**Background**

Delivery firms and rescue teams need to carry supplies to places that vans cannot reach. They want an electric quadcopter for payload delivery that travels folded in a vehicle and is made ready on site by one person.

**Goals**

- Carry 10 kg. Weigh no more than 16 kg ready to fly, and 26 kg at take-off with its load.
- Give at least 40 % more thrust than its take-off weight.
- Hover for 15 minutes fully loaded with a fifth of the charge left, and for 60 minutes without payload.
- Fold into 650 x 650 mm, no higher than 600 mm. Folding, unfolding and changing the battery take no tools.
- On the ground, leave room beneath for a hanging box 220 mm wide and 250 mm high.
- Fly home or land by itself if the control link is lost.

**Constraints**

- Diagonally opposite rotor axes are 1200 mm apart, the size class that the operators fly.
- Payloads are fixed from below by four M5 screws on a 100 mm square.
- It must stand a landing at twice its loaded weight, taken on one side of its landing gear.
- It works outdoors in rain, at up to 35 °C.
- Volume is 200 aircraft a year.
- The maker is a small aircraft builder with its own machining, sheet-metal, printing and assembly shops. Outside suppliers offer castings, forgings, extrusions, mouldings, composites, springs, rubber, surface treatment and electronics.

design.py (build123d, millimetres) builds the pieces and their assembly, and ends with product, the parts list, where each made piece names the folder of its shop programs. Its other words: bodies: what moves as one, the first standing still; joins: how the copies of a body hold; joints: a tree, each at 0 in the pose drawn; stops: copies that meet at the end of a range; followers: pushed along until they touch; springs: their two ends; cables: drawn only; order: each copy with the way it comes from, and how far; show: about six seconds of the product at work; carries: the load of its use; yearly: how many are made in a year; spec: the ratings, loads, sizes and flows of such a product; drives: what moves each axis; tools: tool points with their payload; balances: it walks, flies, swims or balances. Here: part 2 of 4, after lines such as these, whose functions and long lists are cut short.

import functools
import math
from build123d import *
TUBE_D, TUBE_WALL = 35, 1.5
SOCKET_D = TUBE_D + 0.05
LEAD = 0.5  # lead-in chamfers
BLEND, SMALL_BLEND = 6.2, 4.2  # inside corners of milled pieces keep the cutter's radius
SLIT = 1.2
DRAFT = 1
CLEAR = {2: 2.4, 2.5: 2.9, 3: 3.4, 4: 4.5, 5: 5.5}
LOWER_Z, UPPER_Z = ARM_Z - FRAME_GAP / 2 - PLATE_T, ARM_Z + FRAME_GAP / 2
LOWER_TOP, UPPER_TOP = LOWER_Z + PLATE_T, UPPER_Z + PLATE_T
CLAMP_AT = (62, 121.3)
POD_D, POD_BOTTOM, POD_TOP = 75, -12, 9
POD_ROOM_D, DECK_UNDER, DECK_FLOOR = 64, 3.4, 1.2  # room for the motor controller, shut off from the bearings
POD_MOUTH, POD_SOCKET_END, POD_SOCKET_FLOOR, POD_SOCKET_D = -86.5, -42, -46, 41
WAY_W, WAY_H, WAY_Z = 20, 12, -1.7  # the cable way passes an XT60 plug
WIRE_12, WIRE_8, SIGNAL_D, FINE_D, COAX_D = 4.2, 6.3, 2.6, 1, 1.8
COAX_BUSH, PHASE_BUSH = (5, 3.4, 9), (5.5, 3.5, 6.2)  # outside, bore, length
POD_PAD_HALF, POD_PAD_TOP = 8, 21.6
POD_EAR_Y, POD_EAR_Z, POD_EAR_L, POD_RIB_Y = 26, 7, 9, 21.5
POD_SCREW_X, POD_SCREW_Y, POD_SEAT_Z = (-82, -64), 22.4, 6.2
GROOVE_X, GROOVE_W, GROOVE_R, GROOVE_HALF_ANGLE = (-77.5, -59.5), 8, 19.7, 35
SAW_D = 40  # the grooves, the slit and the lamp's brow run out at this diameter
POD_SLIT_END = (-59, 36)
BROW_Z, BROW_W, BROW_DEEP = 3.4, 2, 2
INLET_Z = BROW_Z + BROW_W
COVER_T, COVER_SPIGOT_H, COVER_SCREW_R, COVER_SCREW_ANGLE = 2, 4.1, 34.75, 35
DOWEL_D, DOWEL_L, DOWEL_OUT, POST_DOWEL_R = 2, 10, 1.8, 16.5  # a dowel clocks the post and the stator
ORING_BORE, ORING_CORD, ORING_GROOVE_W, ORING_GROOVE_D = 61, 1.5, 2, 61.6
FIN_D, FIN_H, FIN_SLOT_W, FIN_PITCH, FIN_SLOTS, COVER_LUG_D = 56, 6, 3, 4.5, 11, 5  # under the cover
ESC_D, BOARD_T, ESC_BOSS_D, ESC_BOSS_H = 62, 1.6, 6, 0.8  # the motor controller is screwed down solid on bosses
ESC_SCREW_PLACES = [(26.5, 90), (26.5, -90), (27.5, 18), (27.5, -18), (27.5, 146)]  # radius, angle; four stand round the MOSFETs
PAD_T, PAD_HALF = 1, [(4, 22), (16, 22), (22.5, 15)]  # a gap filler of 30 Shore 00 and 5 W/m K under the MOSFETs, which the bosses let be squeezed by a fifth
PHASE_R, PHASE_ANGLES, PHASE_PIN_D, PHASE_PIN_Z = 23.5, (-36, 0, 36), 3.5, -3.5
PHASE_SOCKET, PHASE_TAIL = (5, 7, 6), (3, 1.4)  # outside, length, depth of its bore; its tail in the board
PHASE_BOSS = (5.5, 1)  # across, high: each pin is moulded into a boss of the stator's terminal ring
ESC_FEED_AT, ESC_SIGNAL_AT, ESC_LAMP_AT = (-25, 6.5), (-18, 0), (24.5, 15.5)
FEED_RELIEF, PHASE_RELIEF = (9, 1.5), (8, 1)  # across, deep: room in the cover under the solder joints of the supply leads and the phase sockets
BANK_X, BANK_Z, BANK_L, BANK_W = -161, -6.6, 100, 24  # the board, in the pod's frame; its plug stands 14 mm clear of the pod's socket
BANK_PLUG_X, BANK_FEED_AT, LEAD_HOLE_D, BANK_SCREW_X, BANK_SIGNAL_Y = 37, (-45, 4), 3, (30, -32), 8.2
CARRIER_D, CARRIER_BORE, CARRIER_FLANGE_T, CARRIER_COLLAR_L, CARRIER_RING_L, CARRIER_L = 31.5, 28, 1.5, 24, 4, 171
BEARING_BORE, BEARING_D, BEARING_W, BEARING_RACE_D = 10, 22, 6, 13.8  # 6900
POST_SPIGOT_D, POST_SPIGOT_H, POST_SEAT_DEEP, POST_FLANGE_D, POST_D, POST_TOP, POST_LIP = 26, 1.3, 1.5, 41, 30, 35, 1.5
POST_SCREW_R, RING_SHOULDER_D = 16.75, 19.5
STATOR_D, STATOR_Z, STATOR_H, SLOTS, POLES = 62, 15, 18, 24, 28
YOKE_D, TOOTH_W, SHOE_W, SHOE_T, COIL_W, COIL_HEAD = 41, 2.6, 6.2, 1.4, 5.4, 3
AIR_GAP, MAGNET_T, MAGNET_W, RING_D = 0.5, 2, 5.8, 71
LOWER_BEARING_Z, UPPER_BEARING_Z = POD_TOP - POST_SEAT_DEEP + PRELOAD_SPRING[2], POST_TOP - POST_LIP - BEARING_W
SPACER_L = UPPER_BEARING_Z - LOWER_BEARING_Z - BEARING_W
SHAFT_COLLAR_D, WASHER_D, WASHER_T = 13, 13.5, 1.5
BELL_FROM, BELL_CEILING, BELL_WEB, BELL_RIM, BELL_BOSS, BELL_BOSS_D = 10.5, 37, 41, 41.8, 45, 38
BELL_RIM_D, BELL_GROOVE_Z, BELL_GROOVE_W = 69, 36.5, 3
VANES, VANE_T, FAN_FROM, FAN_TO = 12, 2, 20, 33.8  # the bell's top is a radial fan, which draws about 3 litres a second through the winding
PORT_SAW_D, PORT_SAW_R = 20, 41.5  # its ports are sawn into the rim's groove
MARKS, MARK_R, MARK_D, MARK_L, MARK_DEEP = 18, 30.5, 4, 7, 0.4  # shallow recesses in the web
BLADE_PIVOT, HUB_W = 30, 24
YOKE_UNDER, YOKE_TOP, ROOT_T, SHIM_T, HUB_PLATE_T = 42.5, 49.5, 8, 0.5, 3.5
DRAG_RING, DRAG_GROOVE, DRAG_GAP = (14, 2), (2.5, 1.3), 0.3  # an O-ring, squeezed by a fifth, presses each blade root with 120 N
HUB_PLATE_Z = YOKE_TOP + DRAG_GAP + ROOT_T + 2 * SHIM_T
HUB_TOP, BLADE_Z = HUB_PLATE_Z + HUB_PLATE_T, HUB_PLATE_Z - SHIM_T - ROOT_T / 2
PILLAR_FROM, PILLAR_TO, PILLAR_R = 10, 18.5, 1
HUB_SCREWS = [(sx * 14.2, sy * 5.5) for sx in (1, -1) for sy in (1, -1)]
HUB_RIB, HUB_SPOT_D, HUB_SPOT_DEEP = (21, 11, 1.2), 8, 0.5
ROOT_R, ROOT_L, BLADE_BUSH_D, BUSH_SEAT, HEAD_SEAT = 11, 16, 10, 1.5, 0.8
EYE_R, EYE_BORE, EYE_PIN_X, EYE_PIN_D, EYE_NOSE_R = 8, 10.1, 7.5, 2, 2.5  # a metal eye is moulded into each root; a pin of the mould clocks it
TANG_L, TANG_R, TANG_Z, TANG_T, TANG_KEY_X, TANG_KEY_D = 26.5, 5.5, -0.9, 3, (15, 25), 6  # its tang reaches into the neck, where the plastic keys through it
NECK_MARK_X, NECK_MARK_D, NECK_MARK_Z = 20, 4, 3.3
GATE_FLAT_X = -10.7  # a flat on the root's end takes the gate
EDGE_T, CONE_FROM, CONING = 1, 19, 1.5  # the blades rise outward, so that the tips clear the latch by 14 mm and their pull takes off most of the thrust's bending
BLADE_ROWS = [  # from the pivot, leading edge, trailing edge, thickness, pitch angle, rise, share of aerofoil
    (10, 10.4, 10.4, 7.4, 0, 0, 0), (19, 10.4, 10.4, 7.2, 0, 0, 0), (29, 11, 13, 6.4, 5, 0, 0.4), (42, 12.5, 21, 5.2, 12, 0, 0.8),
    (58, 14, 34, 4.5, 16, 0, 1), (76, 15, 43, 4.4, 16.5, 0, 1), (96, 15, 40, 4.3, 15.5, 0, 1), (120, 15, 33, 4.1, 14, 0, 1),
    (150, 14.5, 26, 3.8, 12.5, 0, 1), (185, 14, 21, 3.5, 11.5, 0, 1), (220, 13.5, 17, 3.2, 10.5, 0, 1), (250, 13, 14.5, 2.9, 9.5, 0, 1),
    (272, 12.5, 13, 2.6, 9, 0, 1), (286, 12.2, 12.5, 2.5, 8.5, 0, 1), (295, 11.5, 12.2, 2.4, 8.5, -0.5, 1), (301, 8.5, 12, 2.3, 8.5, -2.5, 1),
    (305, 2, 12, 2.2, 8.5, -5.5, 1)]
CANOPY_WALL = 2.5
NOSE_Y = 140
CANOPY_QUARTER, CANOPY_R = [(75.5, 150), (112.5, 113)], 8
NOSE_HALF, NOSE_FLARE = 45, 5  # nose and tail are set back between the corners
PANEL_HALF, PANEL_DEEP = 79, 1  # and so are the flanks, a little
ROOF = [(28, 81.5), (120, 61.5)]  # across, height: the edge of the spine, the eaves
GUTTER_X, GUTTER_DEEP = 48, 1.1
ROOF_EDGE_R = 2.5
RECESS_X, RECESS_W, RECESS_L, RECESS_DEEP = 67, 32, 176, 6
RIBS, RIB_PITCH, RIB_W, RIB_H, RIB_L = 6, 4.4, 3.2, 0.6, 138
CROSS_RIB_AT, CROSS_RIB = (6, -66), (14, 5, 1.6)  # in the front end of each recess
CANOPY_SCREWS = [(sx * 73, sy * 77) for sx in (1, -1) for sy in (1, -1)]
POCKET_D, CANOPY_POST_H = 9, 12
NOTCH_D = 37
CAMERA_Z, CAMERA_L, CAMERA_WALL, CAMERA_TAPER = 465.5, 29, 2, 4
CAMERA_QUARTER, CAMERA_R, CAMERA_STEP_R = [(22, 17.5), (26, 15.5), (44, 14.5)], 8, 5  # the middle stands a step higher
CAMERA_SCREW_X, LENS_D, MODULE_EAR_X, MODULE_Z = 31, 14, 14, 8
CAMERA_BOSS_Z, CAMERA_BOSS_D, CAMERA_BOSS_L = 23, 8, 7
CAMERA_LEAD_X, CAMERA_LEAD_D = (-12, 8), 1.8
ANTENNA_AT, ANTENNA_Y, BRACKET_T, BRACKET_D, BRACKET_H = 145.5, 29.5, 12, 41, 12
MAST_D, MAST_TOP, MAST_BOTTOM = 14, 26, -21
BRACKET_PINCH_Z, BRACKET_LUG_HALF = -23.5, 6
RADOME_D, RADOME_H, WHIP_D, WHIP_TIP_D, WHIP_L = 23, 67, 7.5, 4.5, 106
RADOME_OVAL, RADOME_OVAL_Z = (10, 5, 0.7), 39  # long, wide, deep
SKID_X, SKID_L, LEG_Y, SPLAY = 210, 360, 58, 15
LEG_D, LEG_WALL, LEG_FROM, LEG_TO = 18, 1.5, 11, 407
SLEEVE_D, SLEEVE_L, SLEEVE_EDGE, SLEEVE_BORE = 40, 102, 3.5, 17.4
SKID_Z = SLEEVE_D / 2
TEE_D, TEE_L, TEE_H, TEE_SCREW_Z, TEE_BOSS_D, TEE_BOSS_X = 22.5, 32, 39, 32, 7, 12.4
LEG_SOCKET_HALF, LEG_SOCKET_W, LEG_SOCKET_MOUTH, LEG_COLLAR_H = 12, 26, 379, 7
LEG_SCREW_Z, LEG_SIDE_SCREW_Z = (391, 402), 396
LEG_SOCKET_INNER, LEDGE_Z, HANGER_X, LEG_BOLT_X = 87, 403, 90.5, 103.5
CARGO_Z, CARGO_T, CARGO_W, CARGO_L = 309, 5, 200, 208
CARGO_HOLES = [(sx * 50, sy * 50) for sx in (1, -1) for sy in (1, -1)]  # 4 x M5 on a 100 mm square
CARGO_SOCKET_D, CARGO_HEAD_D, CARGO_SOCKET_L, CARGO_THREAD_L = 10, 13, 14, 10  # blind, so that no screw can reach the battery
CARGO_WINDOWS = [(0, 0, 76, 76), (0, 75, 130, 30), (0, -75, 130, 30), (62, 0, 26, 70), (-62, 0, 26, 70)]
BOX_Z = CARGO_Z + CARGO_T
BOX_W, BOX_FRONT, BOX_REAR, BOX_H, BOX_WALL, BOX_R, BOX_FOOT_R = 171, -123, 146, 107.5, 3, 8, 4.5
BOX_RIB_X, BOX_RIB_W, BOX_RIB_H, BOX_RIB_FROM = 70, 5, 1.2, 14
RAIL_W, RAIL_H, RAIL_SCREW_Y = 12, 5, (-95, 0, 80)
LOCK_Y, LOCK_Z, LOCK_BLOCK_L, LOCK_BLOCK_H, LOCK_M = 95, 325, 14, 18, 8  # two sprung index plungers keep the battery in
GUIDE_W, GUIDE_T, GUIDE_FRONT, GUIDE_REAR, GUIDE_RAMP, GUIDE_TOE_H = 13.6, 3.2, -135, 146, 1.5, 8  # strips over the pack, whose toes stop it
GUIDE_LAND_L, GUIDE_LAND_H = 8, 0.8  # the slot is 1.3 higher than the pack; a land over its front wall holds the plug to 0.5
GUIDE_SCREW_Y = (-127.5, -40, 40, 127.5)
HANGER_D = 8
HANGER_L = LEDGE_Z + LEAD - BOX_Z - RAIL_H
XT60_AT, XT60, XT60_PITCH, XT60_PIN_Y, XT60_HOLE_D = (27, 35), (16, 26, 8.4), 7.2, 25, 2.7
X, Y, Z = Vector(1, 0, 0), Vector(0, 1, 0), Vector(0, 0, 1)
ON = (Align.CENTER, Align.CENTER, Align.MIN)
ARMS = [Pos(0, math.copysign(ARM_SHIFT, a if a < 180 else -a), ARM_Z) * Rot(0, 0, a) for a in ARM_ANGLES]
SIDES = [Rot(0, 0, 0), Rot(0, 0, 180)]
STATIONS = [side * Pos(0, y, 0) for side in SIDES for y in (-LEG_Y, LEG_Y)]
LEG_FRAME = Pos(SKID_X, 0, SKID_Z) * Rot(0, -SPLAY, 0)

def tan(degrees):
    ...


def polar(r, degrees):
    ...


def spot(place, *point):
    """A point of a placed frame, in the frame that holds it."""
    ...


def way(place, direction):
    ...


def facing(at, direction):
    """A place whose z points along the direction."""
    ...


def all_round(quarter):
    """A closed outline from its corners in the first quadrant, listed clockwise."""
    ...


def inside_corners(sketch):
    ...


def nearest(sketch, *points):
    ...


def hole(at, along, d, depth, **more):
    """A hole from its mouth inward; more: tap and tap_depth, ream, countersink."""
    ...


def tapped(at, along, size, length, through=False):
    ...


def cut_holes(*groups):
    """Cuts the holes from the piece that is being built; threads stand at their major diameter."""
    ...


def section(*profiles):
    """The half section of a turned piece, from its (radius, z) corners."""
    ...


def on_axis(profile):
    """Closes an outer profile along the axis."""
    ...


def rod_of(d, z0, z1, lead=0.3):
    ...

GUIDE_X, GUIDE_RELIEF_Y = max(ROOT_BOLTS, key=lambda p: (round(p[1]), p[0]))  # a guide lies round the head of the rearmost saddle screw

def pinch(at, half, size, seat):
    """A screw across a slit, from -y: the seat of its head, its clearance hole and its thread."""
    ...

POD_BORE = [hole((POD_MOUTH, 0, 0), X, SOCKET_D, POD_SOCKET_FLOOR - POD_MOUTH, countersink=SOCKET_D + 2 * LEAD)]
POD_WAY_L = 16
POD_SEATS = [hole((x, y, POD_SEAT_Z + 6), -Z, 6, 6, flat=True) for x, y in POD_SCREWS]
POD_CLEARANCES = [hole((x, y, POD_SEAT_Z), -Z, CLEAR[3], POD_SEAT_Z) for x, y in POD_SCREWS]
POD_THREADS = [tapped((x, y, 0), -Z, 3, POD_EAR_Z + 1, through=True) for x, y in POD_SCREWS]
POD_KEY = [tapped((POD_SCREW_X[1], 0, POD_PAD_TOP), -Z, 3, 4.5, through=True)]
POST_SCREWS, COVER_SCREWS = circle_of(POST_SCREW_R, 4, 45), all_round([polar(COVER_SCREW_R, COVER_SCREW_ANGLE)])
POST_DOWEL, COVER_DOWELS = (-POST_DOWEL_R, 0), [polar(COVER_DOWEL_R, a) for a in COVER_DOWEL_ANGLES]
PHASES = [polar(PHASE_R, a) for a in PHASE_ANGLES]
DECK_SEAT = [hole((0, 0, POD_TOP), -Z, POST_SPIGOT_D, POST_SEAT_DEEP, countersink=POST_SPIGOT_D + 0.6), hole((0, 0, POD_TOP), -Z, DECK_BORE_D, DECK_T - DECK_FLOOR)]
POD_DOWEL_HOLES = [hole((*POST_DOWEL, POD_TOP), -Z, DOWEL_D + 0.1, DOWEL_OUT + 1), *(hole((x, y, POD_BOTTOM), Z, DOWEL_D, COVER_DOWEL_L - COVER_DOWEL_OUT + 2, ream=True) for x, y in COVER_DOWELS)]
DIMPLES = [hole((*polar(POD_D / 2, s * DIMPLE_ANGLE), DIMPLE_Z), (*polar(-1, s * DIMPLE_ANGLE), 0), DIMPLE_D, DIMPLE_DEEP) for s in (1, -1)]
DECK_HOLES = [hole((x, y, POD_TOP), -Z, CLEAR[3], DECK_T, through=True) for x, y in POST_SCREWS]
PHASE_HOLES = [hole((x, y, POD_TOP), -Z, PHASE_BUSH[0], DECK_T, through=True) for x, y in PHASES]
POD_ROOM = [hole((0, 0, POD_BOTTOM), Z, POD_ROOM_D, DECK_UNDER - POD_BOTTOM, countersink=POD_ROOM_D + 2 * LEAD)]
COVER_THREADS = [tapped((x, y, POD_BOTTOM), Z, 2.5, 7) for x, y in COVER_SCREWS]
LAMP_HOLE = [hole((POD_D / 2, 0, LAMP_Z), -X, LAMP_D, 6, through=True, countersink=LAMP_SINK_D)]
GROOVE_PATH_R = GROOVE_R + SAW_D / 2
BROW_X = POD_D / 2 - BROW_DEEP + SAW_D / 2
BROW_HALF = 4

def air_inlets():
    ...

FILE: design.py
def make_pod_base():
    with BuildPart() as base:
        with BuildSketch(Plane.YZ.offset(POD_MOUTH)) as socket:
            Circle(POD_SOCKET_D / 2)
            Rectangle(2 * POD_EAR_Y, 2 * POD_EAR_Z)
            Rectangle(2 * POD_PAD_HALF, POD_PAD_TOP, align=(Align.CENTER, Align.MIN))
            fillet([v for v in inside_corners(socket.sketch_local) if abs(v.X) > POD_PAD_HALF + 1], BLEND)
            for s in (1, -1):
                Polygon((0, 0), (s * 13, 15.8), (s * POD_PAD_HALF, POD_PAD_TOP), (0, POD_PAD_TOP), align=None)
        extrude(amount=POD_SOCKET_END - POD_MOUTH)
        with BuildSketch():
            for x0, x1 in ((POD_SCREW_X[0] + POD_EAR_L / 2, POD_SCREW_X[1] - POD_EAR_L / 2), (POD_SCREW_X[1] + POD_EAR_L / 2, POD_SOCKET_END + 10)):
                with Locations(*(((x0 + x1) / 2, s * (POD_RIB_Y + 10)) for s in (1, -1))):
                    RectangleRounded(x1 - x0, 20, SMALL_BLEND)
        extrude(amount=POD_PAD_TOP, both=True, mode=Mode.SUBTRACT)
        with BuildSketch(*(Plane.YZ.offset(x) for x in GROOVE_X)):
            for middle in (90, 270):
                with BuildLine(mode=Mode.PRIVATE) as path:
                    CenterArc((0, 0), GROOVE_PATH_R, middle - GROOVE_HALF_ANGLE, 2 * GROOVE_HALF_ANGLE)
                SlotArc(path.edge(), SAW_D)
        extrude(amount=GROOVE_W, mode=Mode.SUBTRACT)
        with BuildSketch(Plane.XY.offset(POD_BOTTOM)):
            Circle(POD_D / 2)
            x = POD_SOCKET_END + SMALL_BLEND
            y = math.sqrt((POD_D / 2 + SMALL_BLEND) ** 2 - x**2)
            Polygon((0, 0), (x, y), (POD_SOCKET_END, y), (POD_SOCKET_END, -y), (x, -y), align=None)
            with Locations((x, y), (x, -y)):
                Circle(SMALL_BLEND, mode=Mode.SUBTRACT)
        extrude(amount=POD_TOP - POD_BOTTOM)
        with BuildSketch(Plane.XY.offset(BROW_Z)):
            with Locations((BROW_X, 0)):
                SlotCenterToCenter(2 * BROW_HALF, SAW_D, rotation=90)
        extrude(amount=BROW_W, mode=Mode.SUBTRACT)
        extrude(Pos(0, 0, INLET_Z) * air_inlets(), POD_TOP - INLET_Z, mode=Mode.SUBTRACT)
        with BuildSketch(Plane.YZ.offset(POD_SOCKET_FLOOR)):
            with Locations((0, WAY_Z)):
                SlotOverall(WAY_W, WAY_H)
        extrude(amount=POD_WAY_L, mode=Mode.SUBTRACT)
        cut_holes(POD_BORE, POD_ROOM, POD_SEATS, POD_CLEARANCES, POD_THREADS, POD_KEY, DECK_SEAT, DECK_HOLES, PHASE_HOLES, COVER_THREADS, POD_DOWEL_HOLES, LAMP_HOLE, DIMPLES)
        with BuildSketch():
            with Locations(*((POD_SLIT_END[0] - SAW_D / 2, s * POD_SLIT_END[1]) for s in (1, -1))):
                SlotCenterToCenter(SAW_D, SAW_D)
        extrude(amount=SLIT / 2, both=True, mode=Mode.SUBTRACT)
    return base.part


SPIGOT_R, FIN_Z = (POD_ROOM_D - 0.08) / 2, -COVER_T - FIN_H
COVER_PROFILE = [(POD_D / 2 - 0.3, -COVER_T), (POD_D / 2, 0.3 - COVER_T), (POD_D / 2, 0), (SPIGOT_R, 0), (SPIGOT_R, COVER_SPIGOT_H - 0.4), (SPIGOT_R - 0.4, COVER_SPIGOT_H)]
ORING_Z = 1
ESC_SCREWS, ESC_FEEDS = [polar(*place) for place in ESC_SCREW_PLACES], [(ESC_FEED_AT[0], s * ESC_FEED_AT[1]) for s in (1, -1)]
COVER_HOLES = [hole((x, y, -COVER_T), Z, CLEAR[2.5], COVER_T, through=True) for x, y in COVER_SCREWS]
COVER_DOWEL_HOLES = [hole((x, y, 0), -Z, DOWEL_D + 0.2, -FIN_Z, through=True, countersink=DOWEL_D + 1.2) for x, y in COVER_DOWELS]
ESC_THREADS = [tapped((x, y, COVER_SPIGOT_H + ESC_BOSS_H), -Z, 2.5, 4.2) for x, y in ESC_SCREWS]
SOLDER_RELIEFS = [hole((x, y, COVER_SPIGOT_H), -Z, *size) for points, size in ((ESC_FEEDS, FEED_RELIEF), (PHASES, PHASE_RELIEF)) for x, y in points]
FIN_YS = [(k - (FIN_SLOTS - 1) / 2) * FIN_PITCH for k in range(FIN_SLOTS)]


def make_pod_cover():
    """Closes the pod, and carries and cools the motor controller."""
    with BuildPart() as cover:
        revolve(section(COVER_PROFILE, on_axis(COVER_PROFILE)))
        with BuildSketch(Plane.XY.offset(ORING_Z)):
            Circle(POD_D / 2)
            Circle(ORING_GROOVE_D / 2, mode=Mode.SUBTRACT)
        extrude(amount=ORING_GROOVE_W, mode=Mode.SUBTRACT)
        with BuildSketch(Plane.XY.offset(COVER_SPIGOT_H)):
            with Locations(*ESC_SCREWS):
                Circle(ESC_BOSS_D / 2)
        extrude(amount=ESC_BOSS_H)
        with BuildSketch(Plane.XY.offset(FIN_Z)):
            Circle(FIN_D / 2)
            with Locations(*((0, y) for y in FIN_YS)):
                Rectangle(POD_D, FIN_SLOT_W, mode=Mode.SUBTRACT)
            with Locations(*COVER_DOWELS):
                Circle(COVER_LUG_D / 2)
        extrude(amount=FIN_H)
        cut_holes(COVER_HOLES, COVER_DOWEL_HOLES, ESC_THREADS, SOLDER_RELIEFS)
    return cover.part


PAD_OUTLINE = [*((x, -y) for x, y in PAD_HALF), *PAD_HALF[::-1]]


def make_thermal_pad():
    with BuildPart() as pad:
        with BuildSketch():
            Polygon(*PAD_OUTLINE, align=None)
        extrude(amount=PAD_T)
    return pad.part


def make_motor_controller():
    with BuildPart() as board:
        Cylinder(ESC_D / 2, BOARD_T, align=ON)
        cut_holes([hole((x, y, 0), Z, d, BOARD_T) for points, d in ((ESC_SCREWS, 2.7), (ESC_FEEDS, LEAD_HOLE_D), (PHASES, PHASE_TAIL[0] + 0.1)) for x, y in points])
    return board.part


BANK_SCREWS = [(x, 0) for x in BANK_SCREW_X]
BANK_FEEDS = [(BANK_FEED_AT[0], s * BANK_FEED_AT[1]) for s in (1, -1)]


def make_capacitor_board():
    with BuildPart() as board:
        with BuildSketch():
            RectangleRounded(BANK_L, BANK_W, 2)
            for points, d in ((BANK_SCREWS, 3.2), (BANK_FEEDS, LEAD_HOLE_D), ([(BANK_PLUG_X, s * XT60_PITCH / 2) for s in (1, -1)], XT60_HOLE_D)):
                with Locations(*points):
                    Circle(d / 2, mode=Mode.SUBTRACT)
        extrude(amount=BOARD_T)
    return board.part


CARRIER_END, CARRIER_RIM_Z = POD_SOCKET_FLOOR - CARRIER_L, BANK_Z + 2 * BOARD_T
CARRIER_BOSS_HOLES = [hole((BANK_X + x, 0, BANK_Z), -Z, 2.3, 7) for x in BANK_SCREW_X]


def carrier_window(z):
    """The opening between the carrier's collar and its end ring, from this height up."""
    x0, x1 = CARRIER_END + CARRIER_RING_L, POD_SOCKET_FLOOR - CARRIER_COLLAR_L
    with BuildPart() as window:
        with BuildSketch(Plane.XZ):
            Polygon(*((x + s * (level - CARRIER_D / 2) * tan(3 * DRAFT), level) for x, s, level in ((x0, -1, z), (x1, 1, z), (x1, 1, TUBE_D), (x0, -1, TUBE_D))), align=None)
        extrude(amount=2 * TUBE_D, both=True)
    return window.part


def make_capacitor_carrier():
    """A trough in the arm tube; its flange lies between the tube's end and the socket's floor, and the pod's key screw keeps it from turning."""
    with BuildPart() as carrier:
        with BuildSketch(Plane.YZ.offset(POD_SOCKET_FLOOR)):
            Circle(TUBE_D / 2 - 0.25)
        extrude(amount=-CARRIER_FLANGE_T)
        with BuildSketch(Plane.YZ.offset(POD_SOCKET_FLOOR)):
            Circle(CARRIER_D / 2)
        extrude(amount=-CARRIER_L)
        chamfer(carrier.edges().group_by(Axis.X)[0], LEAD)
        cut_holes([hole((CARRIER_END, 0, 0), X, CARRIER_BORE, CARRIER_L), hole((POD_SCREW_X[1], 0, CARRIER_D / 2), -Z, CLEAR[3], 3)])
        with BuildSketch(Plane.YZ.offset(POD_SOCKET_FLOOR)):
            Circle(CARRIER_BORE / 2 + 0.3)
        extrude(amount=-CARRIER_COLLAR_L - 6, taper=0.6 * DRAFT, mode=Mode.SUBTRACT)
        add(carrier_window(CARRIER_RIM_Z), mode=Mode.SUBTRACT)
        with BuildSketch(Plane.XY.offset(BANK_Z)):
            with Locations(*((BANK_X + x, 0) for x in BANK_SCREW_X)):
                Circle(3)
        extrude(amount=-CARRIER_BORE / 2 - BANK_Z - LEAD, taper=-DRAFT)
        cut_holes(CARRIER_BOSS_HOLES)
    return carrier.part


# ---- Motor
POST_BOTTOM = POD_TOP - POST_SPIGOT_H
POST_BORE_R = (BEARING_D + 0.02) / 2  # the upper ring is bonded with retaining compound, the lower one slides on its spring
POST_FOOT = [((POST_SPIGOT_D - 0.04) / 2 - 0.3, POST_BOTTOM), ((POST_SPIGOT_D - 0.04) / 2, POST_BOTTOM + 0.3), ((POST_SPIGOT_D - 0.04) / 2, POD_TOP), (POST_FLANGE_D / 2, POD_TOP), (POST_FLANGE_D / 2, STATOR_Z)]
POST_NECK = [((POST_D - 0.04) / 2, STATOR_Z), ((POST_D - 0.04) / 2, POST_TOP - LEAD), ((POST_D - 0.04) / 2 - LEAD, POST_TOP)]
POST_BORE = [(RING_SHOULDER_D / 2, POST_TOP), (RING_SHOULDER_D / 2, POST_TOP - POST_LIP), (POST_BORE_R, POST_TOP - POST_LIP), (POST_BORE_R, POST_BOTTOM + 0.4), (POST_BORE_R + 0.4, POST_BOTTOM)]
POST_THREADS = [tapped((x, y, POD_TOP), Z, 3, STATOR_Z - POD_TOP, through=True) for x, y in POST_SCREWS]
POST_DOWEL_HOLE = [hole((*POST_DOWEL, POD_TOP), Z, DOWEL_D, STATOR_Z - POD_TOP, ream=True, through=True)]


def make_stator_post():
    with BuildPart() as post:
        revolve(section(POST_FOOT, POST_NECK, POST_BORE))
        cut_holes(POST_THREADS, POST_DOWEL_HOLE)
    return post.part


SHAFT_FROM, SHAFT_TO, SHAFT_R = LOWER_BEARING_Z + 0.6, YOKE_TOP - 0.2, BEARING_BORE / 2
SHAFT_JOURNAL = [(SHAFT_R - 0.4, SHAFT_FROM), (SHAFT_R, SHAFT_FROM + 0.4), (SHAFT_R, POST_TOP - POST_LIP), (SHAFT_COLLAR_D / 2, POST_TOP - POST_LIP), (SHAFT_COLLAR_D / 2, BELL_CEILING)]
SHAFT_SEAT = [(SHAFT_R + 0.015, BELL_CEILING), (SHAFT_R + 0.015, SHAFT_TO - 0.4), (SHAFT_R - 0.4, SHAFT_TO)]
SHAFT_THREADS = [tapped((0, 0, SHAFT_FROM), Z, 4, 8), tapped((0, 0, SHAFT_TO), -Z, 4, 8)]


def make_motor_shaft():
    with BuildPart() as shaft:
        revolve(section(SHAFT_JOURNAL, SHAFT_SEAT, on_axis(SHAFT_JOURNAL + SHAFT_SEAT)))
        cut_holes(SHAFT_THREADS)
    return shaft.part


INNER_SPACER = (WASHER_D, BEARING_BORE + 0.1, SPACER_L)  # outside, bore, length
END_WASHER = (WASHER_D, CLEAR[4], WASHER_T)
BLADE_BUSH = (BLADE_BUSH_D - 0.04, 4.1, HUB_PLATE_Z - YOKE_TOP + 2 * BUSH_SEAT)  # the blade screw clamps it solid
BLADE_WASHER = (2 * ROOT_R - 1, BLADE_BUSH_D + 0.2, SHIM_T)

def ring(d, bore, length, edge=0):
    with BuildPart() as piece:
        Cylinder(d / 2, length, align=ON)
        Hole(bore / 2)
        if edge:
            chamfer(piece.edges().filter_by(GeomType.CIRCLE), edge)
    return piece.part


def make_inner_spacer():
    return ring(*INNER_SPACER)


def make_end_washer():
    return ring(*END_WASHER)


RING_Z, RING_H, FAN_ROOF = STATOR_Z - 1, STATOR_H + 2, BELL_GROOVE_Z + BELL_GROOVE_W
BELL_OUTSIDE = [(POD_D / 2 - 0.4, BELL_FROM), (POD_D / 2, BELL_FROM + 0.4), (POD_D / 2, BELL_RIM - 0.6), (POD_D / 2 - 0.6, BELL_RIM)]
BELL_CROWN = [(BELL_BOSS_D / 2 - 0.02, BELL_RIM), (BELL_BOSS_D / 2 - 0.02, BELL_BOSS - 0.4), (BELL_BOSS_D / 2 - 0.42, BELL_BOSS)]
BELL_INSIDE = [(SHAFT_R, BELL_BOSS), (SHAFT_R, BELL_CEILING + 0.4), (SHAFT_R + 0.4, BELL_CEILING), (RING_D / 2 - 1.5, BELL_CEILING), (RING_D / 2 - 1.5, RING_Z + RING_H),
               (RING_D / 2, RING_Z + RING_H), (RING_D / 2, BELL_FROM + 0.4), (RING_D / 2 + 0.4, BELL_FROM)]
BELL_THREADS = [tapped((x, y, BELL_BOSS), -Z, 3, BELL_BOSS - BELL_CEILING, through=True) for x, y in HUB_SCREWS]


def fan_passage():
    """The room between two vanes, about +x."""
    apex = VANE_T / 2 / math.sin(math.pi / VANES)
    with BuildSketch() as passage:
        Polygon((apex, 0), (POD_D, (apex - POD_D) * tan(180 / VANES)), (POD_D, (POD_D - apex) * tan(180 / VANES)), align=None)
        Circle(FAN_TO, mode=Mode.INTERSECT)
        Rectangle(2 * FAN_FROM, POD_D, mode=Mode.SUBTRACT)
        fillet(passage.vertices(), SMALL_BLEND)
    return passage.sketch


def make_bell():
    with BuildPart() as bell:
        revolve(section(BELL_OUTSIDE, BELL_CROWN, BELL_INSIDE))
        with BuildSketch(Plane.XY.offset(BELL_GROOVE_Z)):
            Circle(POD_D)
            Circle(POD_D / 2 - 1, mode=Mode.SUBTRACT)
        extrude(amount=BELL_GROOVE_W, mode=Mode.SUBTRACT)
        with BuildSketch(Plane.XY.offset(BELL_WEB)):
            Circle(BELL_RIM_D / 2)
            Circle(BELL_BOSS_D / 2 + 1, mode=Mode.SUBTRACT)
        extrude(amount=BELL_RIM - BELL_WEB, mode=Mode.SUBTRACT)
        with BuildSketch(Plane.XY.offset(BELL_CEILING)):
            with PolarLocations(0, VANES):
                add(fan_passage())
        extrude(amount=FAN_ROOF - BELL_CEILING, mode=Mode.SUBTRACT)
        with BuildSketch(Plane.XY.offset(BELL_GROOVE_Z)):
            with PolarLocations(PORT_SAW_R, VANES):
                Circle(PORT_SAW_D / 2)
        extrude(amount=BELL_GROOVE_W, mode=Mode.SUBTRACT)
        with BuildSketch(Plane.XY.offset(BELL_WEB)):
            with PolarLocations(MARK_R, MARKS):
                SlotOverall(MARK_L, MARK_D, rotation=90)
        extrude(amount=-MARK_DEEP, mode=Mode.SUBTRACT)
        cut_holes(BELL_THREADS)
    return bell.part


def make_stator_core():
    with BuildPart() as core:
        with BuildSketch():
            Circle(YOKE_D / 2)
            with PolarLocations(0, SLOTS):
                Rectangle(STATOR_D / 2, TOOTH_W, align=(Align.MIN, Align.CENTER))
            with PolarLocations(STATOR_D / 2, SLOTS):
                Rectangle(2 * SHOE_T, SHOE_W)
            Circle(STATOR_D / 2, mode=Mode.INTERSECT)
            Circle(POST_D / 2, mode=Mode.SUBTRACT)
            Rectangle(POST_DOWEL_R + DOWEL_D, DOWEL_D + 0.05, align=(Align.MAX, Align.CENTER), mode=Mode.SUBTRACT)
        extrude(amount=STATOR_H)
    return core.part


def make_stator_winding():
    """One coil round each tooth, joined below by the moulded terminal ring, from which three rigid pins reach down to the motor controller."""
    inner, outer = YOKE_D / 2 + 1, STATOR_D / 2 - SHOE_T - 0.1
    with BuildPart() as winding:
        with BuildSketch(*(Plane(origin=(*polar(inner, a), STATOR_H / 2), x_dir=Z, z_dir=(*polar(1, a), 0)) for a in range(0, 360, 360 // SLOTS))):
            RectangleRounded(STATOR_H + 2 * COIL_HEAD, COIL_W, 2)
            Rectangle(STATOR_H, TOOTH_W, mode=Mode.SUBTRACT)
        extrude(amount=outer - inner)
        with BuildSketch(Plane.XY.offset(-COIL_HEAD - 1)):
            Circle(PHASE_R + 2)
            Circle(inner + 0.3, mode=Mode.SUBTRACT)
        extrude(amount=2)
        with BuildSketch(Plane.XY.offset(-COIL_HEAD - 1)):
            with Locations(*PHASES):
                Circle(PHASE_BOSS[0] / 2)
        extrude(amount=PHASE_BOSS[1], both=True)
        with BuildSketch(Plane.XY.offset(-COIL_HEAD - 1)):
            with Locations(*PHASES):
                Circle(PHASE_PIN_D / 2)
        extrude(amount=PHASE_PIN_Z - STATOR_Z + COIL_HEAD + 1)
        chamfer(winding.edges().group_by(Axis.Z)[0], LEAD)
    return winding.part


def make_magnet_ring():
    face = STATOR_D / 2 + AIR_GAP
    with BuildPart() as rotor:
        with BuildSketch():
            Circle((RING_D - 0.06) / 2)
            Circle(face + MAGNET_T, mode=Mode.SUBTRACT)
            with PolarLocations(face, POLES):
                Rectangle(MAGNET_T + 0.2, MAGNET_W, align=(Align.MIN, Align.CENTER))
        extrude(amount=RING_H)
    return rotor.part


# ---- Propeller
PIVOTS, DRAG_R = [(s * BLADE_PIVOT, 0) for s in (1, -1)], sum(DRAG_RING) / 2
YOKE_RECESS = [hole((0, 0, YOKE_UNDER), Z, BELL_BOSS_D, BELL_BOSS - YOKE_UNDER)]
YOKE_HOLES = [hole((x, y, HUB_PLATE_Z), -Z, CLEAR[3], HUB_PLATE_Z - BELL_BOSS, through=True) for x, y in HUB_SCREWS]
YOKE_CENTRE = [hole((0, 0, YOKE_TOP), -Z, BEARING_BORE + 0.3, YOKE_TOP - BELL_BOSS, through=True)]
YOKE_SEATS = [hole((x, y, YOKE_TOP), -Z, BLADE_BUSH_D, BUSH_SEAT) for x, y in PIVOTS]
YOKE_THREADS = [tapped((x, y, YOKE_TOP - BUSH_SEAT), -Z, 4, YOKE_TOP - BUSH_SEAT - YOKE_UNDER, through=True) for x, y in PIVOTS]
PLATE_HOLES = [hole((x, y, HUB_TOP), -Z, CLEAR[3], HUB_PLATE_T, through=True) for x, y in HUB_SCREWS]
PLATE_PIVOTS = [hole((x, y, HUB_TOP), -Z, CLEAR[4], HUB_PLATE_T, through=True) for x, y in PIVOTS]
PLATE_HEAD_SEATS = [hole((x, y, HUB_TOP), -Z, 8.5, HEAD_SEAT) for x, y in PIVOTS]
PLATE_BUSH_SEATS = [hole((x, y, HUB_PLATE_Z), Z, BLADE_BUSH_D, BUSH_SEAT) for x, y in PIVOTS]
PLATE_SPOT = [hole((0, 0, HUB_TOP + HUB_RIB[2]), -Z, HUB_SPOT_D, HUB_SPOT_DEEP)]
STOP_CORNER = Vector(BLADE_PIVOT - PILLAR_TO + PILLAR_R, HUB_W / 2 - PILLAR_R)  # a folded blade's neck meets the pillar
BLADE_FOLD = round(math.degrees(math.atan2(STOP_CORNER.X, STOP_CORNER.Y) + math.acos((ROOT_R + PILLAR_R) / STOP_CORNER.length)), 1)


def make_hub_yoke():
    with BuildPart() as yoke:
        with BuildSketch(Plane.XY.offset(YOKE_UNDER)):
            SlotCenterToCenter(2 * BLADE_PIVOT, HUB_W)
        extrude(amount=YOKE_TOP - YOKE_UNDER)
        with BuildSketch(Plane.XY.offset(YOKE_TOP)):
            with GridLocations(PILLAR_FROM + PILLAR_TO, 0, 2, 1):
                RectangleRounded(PILLAR_TO - PILLAR_FROM, HUB_W, PILLAR_R)
        extrude(amount=HUB_PLATE_Z - YOKE_TOP)
        with BuildSketch(Plane.XY.offset(YOKE_TOP)):
            with Locations(*PIVOTS):
                Circle(DRAG_R + DRAG_GROOVE[0] / 2)
                Circle(DRAG_R - DRAG_GROOVE[0] / 2, mode=Mode.SUBTRACT)
        extrude(amount=-DRAG_GROOVE[1], mode=Mode.SUBTRACT)
        cut_holes(YOKE_RECESS, YOKE_HOLES, YOKE_CENTRE, YOKE_SEATS, YOKE_THREADS)
    return yoke.part


def make_hub_plate():
    with BuildPart() as plate:
        with BuildSketch(Plane.XY.offset(HUB_PLATE_Z)):
            SlotCenterToCenter(2 * BLADE_PIVOT, HUB_W)
        extrude(amount=HUB_PLATE_T)
        with BuildSketch(Plane.XY.offset(HUB_TOP)):
            RectangleRounded(*HUB_RIB[:2], 2)
        extrude(amount=HUB_RIB[2])
        cut_holes(PLATE_HOLES, PLATE_PIVOTS, PLATE_HEAD_SEATS, PLATE_BUSH_SEATS, PLATE_SPOT)
    return plate.part


def make_blade_bush():
    return ring(*BLADE_BUSH)


def make_blade_washer():
    return ring(*BLADE_WASHER)


def aerofoil(x, lead, trail, thick, angle, rise, share):
    """A blade's section: from the blunt trailing edge over the back, round the nose and along the face."""
    def point(u, side):
        wing = 2.6 * math.sqrt(u) * (1 - u)
        neck = (1 - abs(2 * u - 1) ** 5) ** 0.5
        height = (share * wing + (1 - share) * neck) * (thick - EDGE_T * u) * (0.5 + 0.2 * share * side) + EDGE_T / 2 * u
        y = u * (lead + trail) - lead
        return Vector(x, y, rise + max(0, x - CONE_FROM) * tan(CONING) - y * tan(angle) + side * height)

    steps = [(1 - math.cos(math.pi * k / 10)) / 2 for k in range(11)]
    points = [*(point(u, 1) for u in steps[::-1]), *(point(u, -1) for u in steps[1:])]
    return Face(Wire([Edge.make_spline(points, parameters=list(range(len(points)))), Edge.make_line(points[-1], points[0])]))


def teardrop(r, tip_r, length):
    """Two circles on the x axis, joined by their tangents."""
    angle = math.degrees(math.acos((r - tip_r) / length))
    (x0, y0), (x1, y1) = polar(r, angle), polar(tip_r, angle)
    with BuildSketch() as sketch:
        with BuildLine():
            ThreePointArc((x0, y0), (-r, 0), (x0, -y0))
            Line((x0, -y0), (length + x1, -y1))
            ThreePointArc((length + x1, -y1), (length + tip_r, 0), (length + x1, y1))
            Line((length + x1, y1), (x0, y0))
        make_face()
    return sketch.sketch


EYE_HOLE = [hole((0, 0, ROOT_T / 2), -Z, EYE_BORE, ROOT_T, through=True)]
EYE_LEAD_INS = [hole((0, 0, s * ROOT_T / 2), Z * -s, EYE_BORE, LEAD, countersink=EYE_BORE + 0.6) for s in (1, -1)]
EYE_PIN_HOLE = [hole((EYE_PIN_X, 0, ROOT_T / 2), -Z, EYE_PIN_D, ROOT_T, through=True)]
TANG_KEYS = [hole((x, 0, TANG_Z + TANG_T), -Z, TANG_KEY_D, TANG_T, through=True) for x in TANG_KEY_X]


@functools.cache
def eye_form():
    """The eye before its bore and its pin hole are cut."""
    with BuildPart() as form:
        extrude(teardrop(EYE_R, EYE_NOSE_R, EYE_PIN_X), ROOT_T / 2, both=True)
        extrude(Pos(0, 0, TANG_Z) * teardrop(EYE_R, TANG_R, TANG_L), TANG_T)
        cut_holes(TANG_KEYS)
    return form.part


def make_blade_eye():
    """Takes the blade's pull, 2.1 kN at most, from the neck to the bush."""
    with BuildPart() as eye:
        add(eye_form())
        cut_holes(EYE_HOLE, EYE_PIN_HOLE, EYE_LEAD_INS)
    return eye.part


@functools.cache
def make_blade_cw():
    with BuildPart() as blade:
        with BuildSketch():
            Circle(ROOT_R)
            Rectangle(ROOT_L, 2 * ROOT_R, align=(Align.MIN, Align.CENTER))
            split(bisect_by=Plane.YZ.offset(GATE_FLAT_X))
        extrude(amount=ROOT_T / 2, both=True, taper=DRAFT)
        loft([aerofoil(*row) for row in BLADE_ROWS])
        add(eye_form(), mode=Mode.SUBTRACT)
        with BuildSketch(Plane.XY.offset(NECK_MARK_Z)):
            with Locations((NECK_MARK_X, 0)):
                Circle(NECK_MARK_D / 2)
        extrude(amount=1, taper=-20, mode=Mode.SUBTRACT)
    return blade.part


def make_blade_ccw():  # two propellers are of the other hand, or it could not hold its heading
    with BuildPart() as blade:
        add(mirror(make_blade_cw(), Plane.XZ, mode=Mode.PRIVATE))
    return blade.part


# ---- Canopy
ROOF_SLOPE = (ROOF[0][1] - ROOF[1][1]) / (ROOF[1][0] - ROOF[0][0])
CANOPY_SEAT_Z = UPPER_TOP + CANOPY_POST_H - LOWER_Z
CAMERA_FRAME = Pos(0, -NOSE_Y, 0) * Rot(90 - DRAFT, 0, 0) * Pos(0, CAMERA_Z - LOWER_Z, 0)  # on the nose, z forward
CAMERA_SCREWS = [(s * CAMERA_SCREW_X, 0) for s in (1, -1)]
NOSE_HOLES = [hole(spot(CAMERA_FRAME, x, y, 0), way(CAMERA_FRAME, -Z), d, CANOPY_WALL + 0.2, through=True) for (x, y), d in [*((p, CLEAR[3]) for p in CAMERA_SCREWS), ((0, 0), 8)]]


def roof_z(x):
    return ROOF[0][1] - (x - ROOF[0][0]) * ROOF_SLOPE


def shoulder_plane(side, below):
    """A plane along the sloping shoulder of the roof, at the middle of its recess."""
    z = roof_z(RECESS_X) - below
    return Plane(origin=(side * RECESS_X, 0, z), x_dir=(1, 0, -side * ROOF_SLOPE), z_dir=(side * ROOF_SLOPE, 0, 1))


def eaves(faces):
    """The edges where the walls meet the roof."""
    walls = [f for f in faces if abs(f.normal_at().Z) < 0.05 and f.bounding_box().min.Z < 1]
    return [e for f in walls for e in f.edges() if e.bounding_box().min.Z > 1]


@functools.cache
def canopy_form(inset):
    """The canopy filled solid; with an inset of one wall, the room inside it."""
    (flank_x, _), end_y, height = CANOPY_QUARTER[1], CANOPY_QUARTER[0][1], ROOF[0][1] + 1
    with BuildPart() as form:
        with BuildSketch() as plan:
            Polygon(*all_round(CANOPY_QUARTER), align=None)
            fillet(plan.vertices(), CANOPY_R)
            if inset:
                offset(amount=-inset)
        extrude(amount=height, taper=DRAFT)
        with BuildSketch(Plane.XZ):
            Polygon((ROOF[1][0], 0), *((x, z - inset) for x, z in ROOF[::-1]), *((-x, z - inset) for x, z in ROOF), (-ROOF[1][0], 0), align=None)
        extrude(amount=2 * NOSE_Y, both=True, mode=Mode.INTERSECT)
        if not inset:
            fillet(eaves(form.faces()), ROOF_EDGE_R)
        for side in SIDES:
            with BuildSketch(mode=Mode.PRIVATE) as bay:
                back, half = NOSE_Y - inset, NOSE_HALF + inset
                Polygon((half, back), (half + 2 * NOSE_FLARE, 2 * end_y - NOSE_Y), (-half - 2 * NOSE_FLARE, 2 * end_y - NOSE_Y), (-half, back), align=None)
                fillet(bay.vertices().group_by(Axis.Y)[0], 2 + inset)
            extrude(side * bay.sketch, height, taper=-DRAFT, mode=Mode.SUBTRACT)
            if not inset:
                with BuildSketch(mode=Mode.PRIVATE) as panel:
                    Polygon((flank_x - PANEL_DEEP, PANEL_HALF), (flank_x - PANEL_DEEP, -PANEL_HALF), (flank_x + 4, -PANEL_HALF - 5), (flank_x + 4, PANEL_HALF + 5), align=None)
                extrude(side * panel.sketch, height, taper=-DRAFT, mode=Mode.SUBTRACT)
        for side in (1, -1):
            floor = shoulder_plane(side, RECESS_DEEP + inset)
            with BuildPart(mode=Mode.SUBTRACT):
                with BuildSketch(Plane.XY.offset(floor.origin.Z - 6)):
                    with Locations((side * RECESS_X, 0)):
                        RectangleRounded(RECESS_W - 3 + 2 * inset, RECESS_L - 3 + 2 * inset, 3 + inset)
                extrude(amount=24, taper=-6)
                split(bisect_by=floor, keep=Keep.TOP)
        with BuildSketch(Plane.XY.offset(CANOPY_SEAT_Z + CANOPY_WALL - inset)):
            with Locations(*CANOPY_SCREWS):
                Circle(POCKET_D / 2 + inset)
        extrude(amount=8, taper=-3, mode=Mode.SUBTRACT)
    return form.part


@functools.cache
def canopy_skin():
    """The outside, with a gutter each side of the spine and the ribs in its recesses."""
    with BuildPart() as skin:
        add(canopy_form(0))
        with BuildSketch(Plane.XZ):
            for s in (1, -1):
                Polygon((s * ROOF[0][0], ROOF[0][1] + 0.1), (s * GUTTER_X, roof_z(GUTTER_X) - GUTTER_DEEP), (s * (GUTTER_X + 2), roof_z(GUTTER_X) + 1), (s * GUTTER_X, ROOF[0][1] + 1), align=None)
        extrude(amount=2 * NOSE_Y, both=True, mode=Mode.SUBTRACT)
        for side in (1, -1):
            with BuildSketch(shoulder_plane(side, RECESS_DEEP)):
                with GridLocations(RIB_PITCH, 0, RIBS, 1):
                    Rectangle(RIB_W, RIB_L)
            extrude(amount=RIB_H, taper=63)
            with BuildSketch(shoulder_plane(side, RECESS_DEEP)):
                with Locations((side * CROSS_RIB_AT[0], CROSS_RIB_AT[1])):
                    Rectangle(*CROSS_RIB[:2])
            extrude(amount=CROSS_RIB[2], taper=30)
    return skin.part


@functools.cache
def canopy_moulding():
    with BuildPart() as canopy:
        add(canopy_skin())
        add(canopy_form(CANOPY_WALL), mode=Mode.SUBTRACT)
        with BuildSketch(*(Plane(Pos(0, 0, -LOWER_Z) * arm * Plane.YZ.offset(CLAMP_AT[1]).location) for arm in ARMS)):
            Circle(NOTCH_D / 2)
            Polygon((-NOTCH_D / 2, 0), (-NOTCH_D / 2 - 1.5, -30), (NOTCH_D / 2 + 1.5, -30), (NOTCH_D / 2, 0), align=None)
        extrude(amount=20, mode=Mode.SUBTRACT)
        cut_holes([hole((x, y, CANOPY_SEAT_Z), Z, CLEAR[3], CANOPY_WALL) for x, y in CANOPY_SCREWS])
    return canopy.part


def make_canopy():
    with BuildPart() as canopy:
        add(canopy_moulding())
        cut_holes(NOSE_HOLES)
    return canopy.part


# ---- Nose camera: z points forward from the canopy
MODULE_SCREWS = [(s * MODULE_EAR_X, 0) for s in (1, -1)]
CAMERA_SEAT = CAMERA_L - 2


def camera_outline(inset):
    with BuildSketch() as sketch:
        Polygon(*all_round(CAMERA_QUARTER), align=None)
        fillet([v for v in sketch.vertices() if abs(v.X) < CAMERA_QUARTER[1][0] + 1], CAMERA_STEP_R)
        fillet(nearest(sketch, *all_round(CAMERA_QUARTER[-1:])), CAMERA_R)
        if inset:
            offset(amount=-inset)
    return sketch.sketch


def make_camera_housing():
    with BuildPart() as housing:
        extrude(camera_outline(0), CAMERA_L, taper=CAMERA_TAPER)
        fillet(housing.edges().group_by(Axis.Z)[-1], 1.2)
        extrude(camera_outline(CAMERA_WALL), CAMERA_L - 4, taper=CAMERA_TAPER, mode=Mode.SUBTRACT)
        with Locations(*CAMERA_SCREWS):
            Cylinder(4.5, CAMERA_L - 1, align=ON)
        with Locations(facing((2.5 - CAMERA_QUARTER[-1][0], 0, CAMERA_BOSS_Z), -X)):
            Cylinder(CAMERA_BOSS_D / 2, CAMERA_BOSS_L, align=ON)
        with Locations(*((x, y, MODULE_Z) for x, y in MODULE_SCREWS)):
            Cylinder(3, CAMERA_L - 1 - MODULE_Z, align=ON)
        cut_holes([hole((0, 0, CAMERA_L), -Z, LENS_D + 0.4, 4, countersink=LENS_D + 5)],
                  [hole((x, y, CAMERA_L), -Z, d, depth) for x, y in CAMERA_SCREWS for d, depth in ((CLEAR[3], CAMERA_L), (6.4, CAMERA_L - CAMERA_SEAT))],
                  [hole((x, y, MODULE_Z), Z, 2.3, 10) for x, y in MODULE_SCREWS],
                  [hole((x, -CAMERA_QUARTER[0][1], 5), Y, CAMERA_LEAD_D + 0.6, 4) for x in CAMERA_LEAD_X])
    return housing.part


def make_camera_module():
    with BuildPart() as module:
        with BuildSketch(Plane.XY.offset(MODULE_Z)):
            RectangleRounded(2 * MODULE_EAR_X + 7, 22, 2)
            with Locations(*MODULE_SCREWS):
                Circle(1.6, mode=Mode.SUBTRACT)
        extrude(amount=-BOARD_T)
        with Locations((0, 0, MODULE_Z)):
            Box(19, 19, 9, align=ON)
            Cylinder(LENS_D / 2, CAMERA_L - MODULE_Z - 3, align=ON)
        with Locations((0, 0, CAMERA_L - 3 - 8.5)):
            Sphere(10, arc_size1=58, align=None)
    return module.part


# ---- Antenna
BRACKET_BORE = [hole((BRACKET_T / 2, 0, 0), -X, SOCKET_D, BRACKET_T, through=True)]
BRACKET_EYE = [hole((0, ANTENNA_Y, BRACKET_H / 2), -Z, MAST_D - 6, BRACKET_H, ream=True, through=True)]
BRACKET_WAY = [hole((0, ANTENNA_Y + BRACKET_T / 2, 0), -Y, COAX_BUSH[0], ANTENNA_Y + BRACKET_T / 2 - SOCKET_D / 2 + 1, through=True)]  # passes the coax with its plug
BRACKET_PINCH_HOLES = pinch((0, BRACKET_PINCH_Z), BRACKET_LUG_HALF, 3, 6)
MAST_STEM_R = (MAST_D - 6) / 2


def make_antenna_bracket():
    with BuildPart() as bracket:
        with BuildSketch(Plane.YZ) as ring_section:
            Circle(BRACKET_D / 2)
            Rectangle(ANTENNA_Y + BRACKET_T / 2, BRACKET_H, align=(Align.MIN, Align.CENTER))
            Rectangle(2 * BRACKET_LUG_HALF, 4 - BRACKET_PINCH_Z, align=(Align.CENTER, Align.MAX))
            fillet(inside_corners(ring_section.sketch_local), 2.6)
        extrude(amount=BRACKET_T / 2, both=True)
        fillet(bracket.edges().filter_by(Axis.Z).group_by(Axis.Y)[-1], BRACKET_T / 2 - 0.1)
        cut_holes(BRACKET_BORE, BRACKET_EYE, BRACKET_WAY, BRACKET_PINCH_HOLES)
        Box(BRACKET_T, SLIT, BRACKET_D, align=(Align.CENTER, Align.CENTER, Align.MAX), mode=Mode.SUBTRACT)
    return bracket.part


def make_main_antenna():
    """Its threaded stem passes down through the bracket into the whip, its lower half; the coax lies in a slot of the stem."""
    profile = [(MAST_STEM_R - 0.5, -BRACKET_H / 2 - 7), (MAST_STEM_R, -BRACKET_H / 2 - 6.5), (MAST_STEM_R, BRACKET_H / 2), (MAST_D / 2 - 1, BRACKET_H / 2), (MAST_D / 2, BRACKET_H / 2 + 6),
               (MAST_D / 2, MAST_TOP), (RADOME_D / 2, MAST_TOP), (RADOME_D / 2, MAST_TOP + RADOME_H)]
    with BuildPart() as antenna:
        revolve(section(profile, on_axis(profile)))
        fillet(antenna.edges().group_by(Axis.Z)[-1], 8)
        fillet(antenna.edges().filter_by(GeomType.CIRCLE).filter_by(lambda e: abs(e.radius - RADOME_D / 2) < 0.01).group_by(Axis.Z)[0], 2.5)
        cut_holes([hole((0, 0, MAST_TOP + RADOME_H), -Z, 4, 0.6)])
        with BuildSketch(Plane.XZ.offset(-RADOME_D / 2)):
            with Locations((0, MAST_TOP + RADOME_OVAL_Z)):
                SlotOverall(*RADOME_OVAL[:2], rotation=90)
        extrude(amount=RADOME_OVAL[2], mode=Mode.SUBTRACT)
        with Locations((0, 0, COAX_D)):
            Box(COAX_D + 0.4, MAST_D, 2 * BRACKET_H, align=(Align.CENTER, Align.MAX, Align.MAX), mode=Mode.SUBTRACT)
    return antenna.part


def make_whip_antenna():
    profile = [(WHIP_TIP_D / 2, MAST_BOTTOM - WHIP_L), (WHIP_D / 2, MAST_BOTTOM), (MAST_D / 2 - 1, MAST_BOTTOM), (MAST_D / 2, MAST_BOTTOM + 1), (MAST_D / 2, -BRACKET_H / 2 - 3), (MAST_D / 2 - 1, -BRACKET_H / 2)]
    with BuildPart() as whip:
        revolve(section(profile, on_axis(profile)))
        fillet(whip.edges().group_by(Axis.Z)[0], 1.8)
        cut_holes([hole((0, 0, -BRACKET_H / 2), -Z, 2 * MAST_STEM_R, 9)])
    return whip.part


# ---- Landing gear
LEG_TOP = spot(LEG_FRAME, 0, 0, (LOWER_Z - SKID_Z) / math.cos(math.radians(SPLAY)))
LEG_SOCKET_FRAME = Pos(-LEG_TOP) * LEG_FRAME  # the leg's frame, seen from the socket's top face
LEG_BORE = [hole(spot(LEG_SOCKET_FRAME, 0, 0, LEG_SOCKET_MOUTH), way(LEG_SOCKET_FRAME, Z), LEG_D + 0.05, LEG_TO - LEG_SOCKET_MOUTH, countersink=LEG_D + 1)]
LEG_SCREW_HOLES = [tapped(spot(LEG_SOCKET_FRAME, LEG_SOCKET_HALF, 0, z), way(LEG_SOCKET_FRAME, -X), 3, 3.5, through=True) for z in LEG_SCREW_Z]
LEG_SIDE_HOLES = [tapped(spot(LEG_SOCKET_FRAME, 0, s * LEG_SOCKET_W / 2, LEG_SIDE_SCREW_Z), Y * -s, 3, 4.5, through=True) for s in (1, -1)]
LEG_BOLT_HOLE = [tapped((LEG_BOLT_X - LEG_TOP.X, 0, 0), -Z, 4, 8.2)]
HANGER_HOLE = [hole((HANGER_X - LEG_TOP.X, 0, 0), -Z, CLEAR[4], LOWER_Z - LEDGE_Z, through=True)]
HANGER_SEAT = [hole((HANGER_X - LEG_TOP.X, 0, LEDGE_Z - LOWER_Z - 5), Z, HANGER_D + 0.2, 5 + LEAD, flat=True)]


def make_leg_socket():
    def corner(x, z):
        p = spot(LEG_SOCKET_FRAME, x, 0, z)
        return p.X, p.Z

    half, ledge, inner = LEG_SOCKET_HALF / math.cos(math.radians(SPLAY)), LEDGE_Z - LOWER_Z, LEG_SOCKET_INNER - LEG_TOP.X
    root, shoulder = (-half - ledge * tan(SPLAY), ledge), LEG_SOCKET_MOUTH + LEG_COLLAR_H
    with BuildPart() as socket:
        with BuildSketch(Plane.XZ) as side:
            Polygon((inner, 0), (inner, ledge), root, corner(-LEG_SOCKET_HALF, shoulder), corner(LEG_SOCKET_HALF, shoulder), (half + 2 * tan(SPLAY), -2), (half - 2, 0), align=None)
            fillet(nearest(side, root), SMALL_BLEND)
        extrude(amount=LEG_SOCKET_W / 2, both=True)
        with BuildSketch(Plane(LEG_SOCKET_FRAME).offset(LEG_SOCKET_MOUTH)):
            RectangleRounded(2 * LEG_SOCKET_HALF - 1, 2 * LEG_SOCKET_HALF - 1, 6)
        extrude(amount=LEG_COLLAR_H)
        cut_holes(LEG_BORE, LEG_SCREW_HOLES, LEG_SIDE_HOLES, LEG_BOLT_HOLE, HANGER_HOLE, HANGER_SEAT)
    return socket.part


TEE_BORE_D = LEG_D + 0.1
TEE_BORES = [hole((0, -TEE_L / 2, 0), Y, TEE_BORE_D, TEE_L), hole((0, 0, TEE_H), -Z, TEE_BORE_D, TEE_H - LEG_FROM), hole((0, 0, 0), Z, LEG_D - 2 * LEG_WALL, LEG_FROM)]
TEE_BOLT_HOLE = [hole((TEE_BOSS_X, 0, TEE_SCREW_Z), -X, CLEAR[3], 2 * TEE_BOSS_X)]


def tee_form():
    """The tee filled solid: the skid runs along y, the leg along z."""
    with BuildPart() as form:
        Cylinder(TEE_D / 2, TEE_L, rotation=(90, 0, 0))
        Cylinder(TEE_D / 2 - 0.2, TEE_H, align=ON)
        with BuildSketch(Plane.YZ):
            with Locations((0, TEE_SCREW_Z)):
                Circle(TEE_BOSS_D / 2)
        extrude(amount=TEE_BOSS_X, both=True, taper=2)
    return form.part


def make_skid_tee():
    with BuildPart() as tee:
        add(tee_form())
        cut_holes(TEE_BORES, TEE_BOLT_HOLE)
    return tee.part


def make_skid_sleeve():
    with BuildPart() as sleeve:
        Cylinder(SLEEVE_D / 2, SLEEVE_L, align=ON)
        chamfer(sleeve.edges().filter_by(GeomType.CIRCLE), SLEEVE_EDGE)
        Hole(SLEEVE_BORE / 2)
    return sleeve.part


# ---- Battery bay
HANGER_PROFILE = rod_of(HANGER_D, 0, HANGER_L)
HANGER_THREADS = [tapped((0, 0, 0), Z, 4, 12.5), tapped((0, 0, HANGER_L), -Z, 4, 11)]


def make_hanger_post():
    with BuildPart() as post:
        revolve(section(HANGER_PROFILE, on_axis(HANGER_PROFILE)))
        cut_holes(HANGER_THREADS)
    return post.part


RAIL_L = CARGO_L - 4
RAIL_HOLES = [hole((0, s * LEG_Y, RAIL_H), -Z, CLEAR[4], RAIL_H, through=True) for s in (1, -1)]
RAIL_SCREW_HOLES = [hole((0, y, RAIL_H), -Z, CLEAR[3], RAIL_H, through=True) for y in RAIL_SCREW_Y]
LOCK_THREAD = [tapped((RAIL_W / 2, LOCK_Y, LOCK_Z - BOX_Z), -X, LOCK_M, RAIL_W, through=True)]


def make_battery_rail():
    with BuildPart() as rail:
        with BuildSketch():
            RectangleRounded(RAIL_W, RAIL_L, 3)
        extrude(amount=LOCK_BLOCK_H)
        with Locations((0, RAIL_L / 2 - LOCK_BLOCK_L, RAIL_H)):
            Box(RAIL_W, RAIL_L, LOCK_BLOCK_H, align=(Align.CENTER, Align.MAX, Align.MIN), mode=Mode.SUBTRACT)
        cut_holes(RAIL_HOLES, RAIL_SCREW_HOLES, LOCK_THREAD)
    return rail.part


RAIL_SCREWS = [(s * HANGER_X, y) for s in (1, -1) for y in RAIL_SCREW_Y]
HANGERS = [tuple(spot(station, HANGER_X, 0, 0))[:2] for station in STATIONS]

CARGO_THREADS = [tapped((x, y, CARGO_T), -Z, 3, CARGO_T, through=True) for x, y in RAIL_SCREWS]
CARGO_SEATS = [hole((x, y, CARGO_T), -Z, CARGO_SOCKET_D, CARGO_T, ream=True, through=True, countersink=CARGO_HEAD_D) for x, y in CARGO_HOLES]


def make_cargo_plate():
    with BuildPart() as plate:
        with BuildSketch():
            RectangleRounded(CARGO_W, CARGO_L, 8)
            for x, y, w, length in CARGO_WINDOWS:
                with Locations((x, y)):
                    RectangleRounded(w, length, 8, mode=Mode.SUBTRACT)
            with Locations(*HANGERS):
                Circle(CLEAR[4] / 2, mode=Mode.SUBTRACT)
        extrude(amount=CARGO_T)
        cut_holes(CARGO_THREADS, CARGO_SEATS)
    return plate.part


def flush_head(head_d, r, way):
    """A 90 degree head with a narrow land, from its face at z = 0 to a shank of radius r."""
    return [(head_d / 2 - 0.2, 0), (head_d / 2 - 0.2, way * 0.2), (r, way * (head_d / 2 - r))]


CARGO_FIT_R, CARGO_BODY_R = (CARGO_SOCKET_D + 0.05) / 2, (CARGO_SOCKET_D - 0.2) / 2
CARGO_SOCKET = [*flush_head(CARGO_HEAD_D, CARGO_FIT_R, -1), (CARGO_FIT_R, -CARGO_T), (CARGO_BODY_R, -CARGO_T - LEAD), (CARGO_BODY_R, 0.3 - CARGO_SOCKET_L), (CARGO_BODY_R - 0.3, -CARGO_SOCKET_L)]
CARGO_SOCKET_THREAD = [tapped((0, 0, -CARGO_SOCKET_L), Z, 5, CARGO_THREAD_L)]


def make_cargo_socket():
    """Hangs by its head, which is closed and lies flush under the battery."""
    with BuildPart() as socket:
        revolve(section(CARGO_SOCKET, on_axis(CARGO_SOCKET)))
        cut_holes(CARGO_SOCKET_THREAD)
    return socket.part


GUIDE_STOP_Y = BOX_FRONT - BOX_RIB_H
GUIDE_LAND_Y, GUIDE_LAND_Z = GUIDE_STOP_Y + GUIDE_LAND_L, -GUIDE_T - GUIDE_LAND_H
GUIDE_THREADS = [tapped((0, GUIDE_SCREW_Y[0], 0), -Z, 3, 5), *(tapped((0, y, 0), -Z, 3, GUIDE_T, through=True) for y in GUIDE_SCREW_Y[1:])]
GUIDE_RELIEF = [hole((0, GUIDE_RELIEF_Y, 0), -Z, 8.5, GUIDE_T, through=True)]
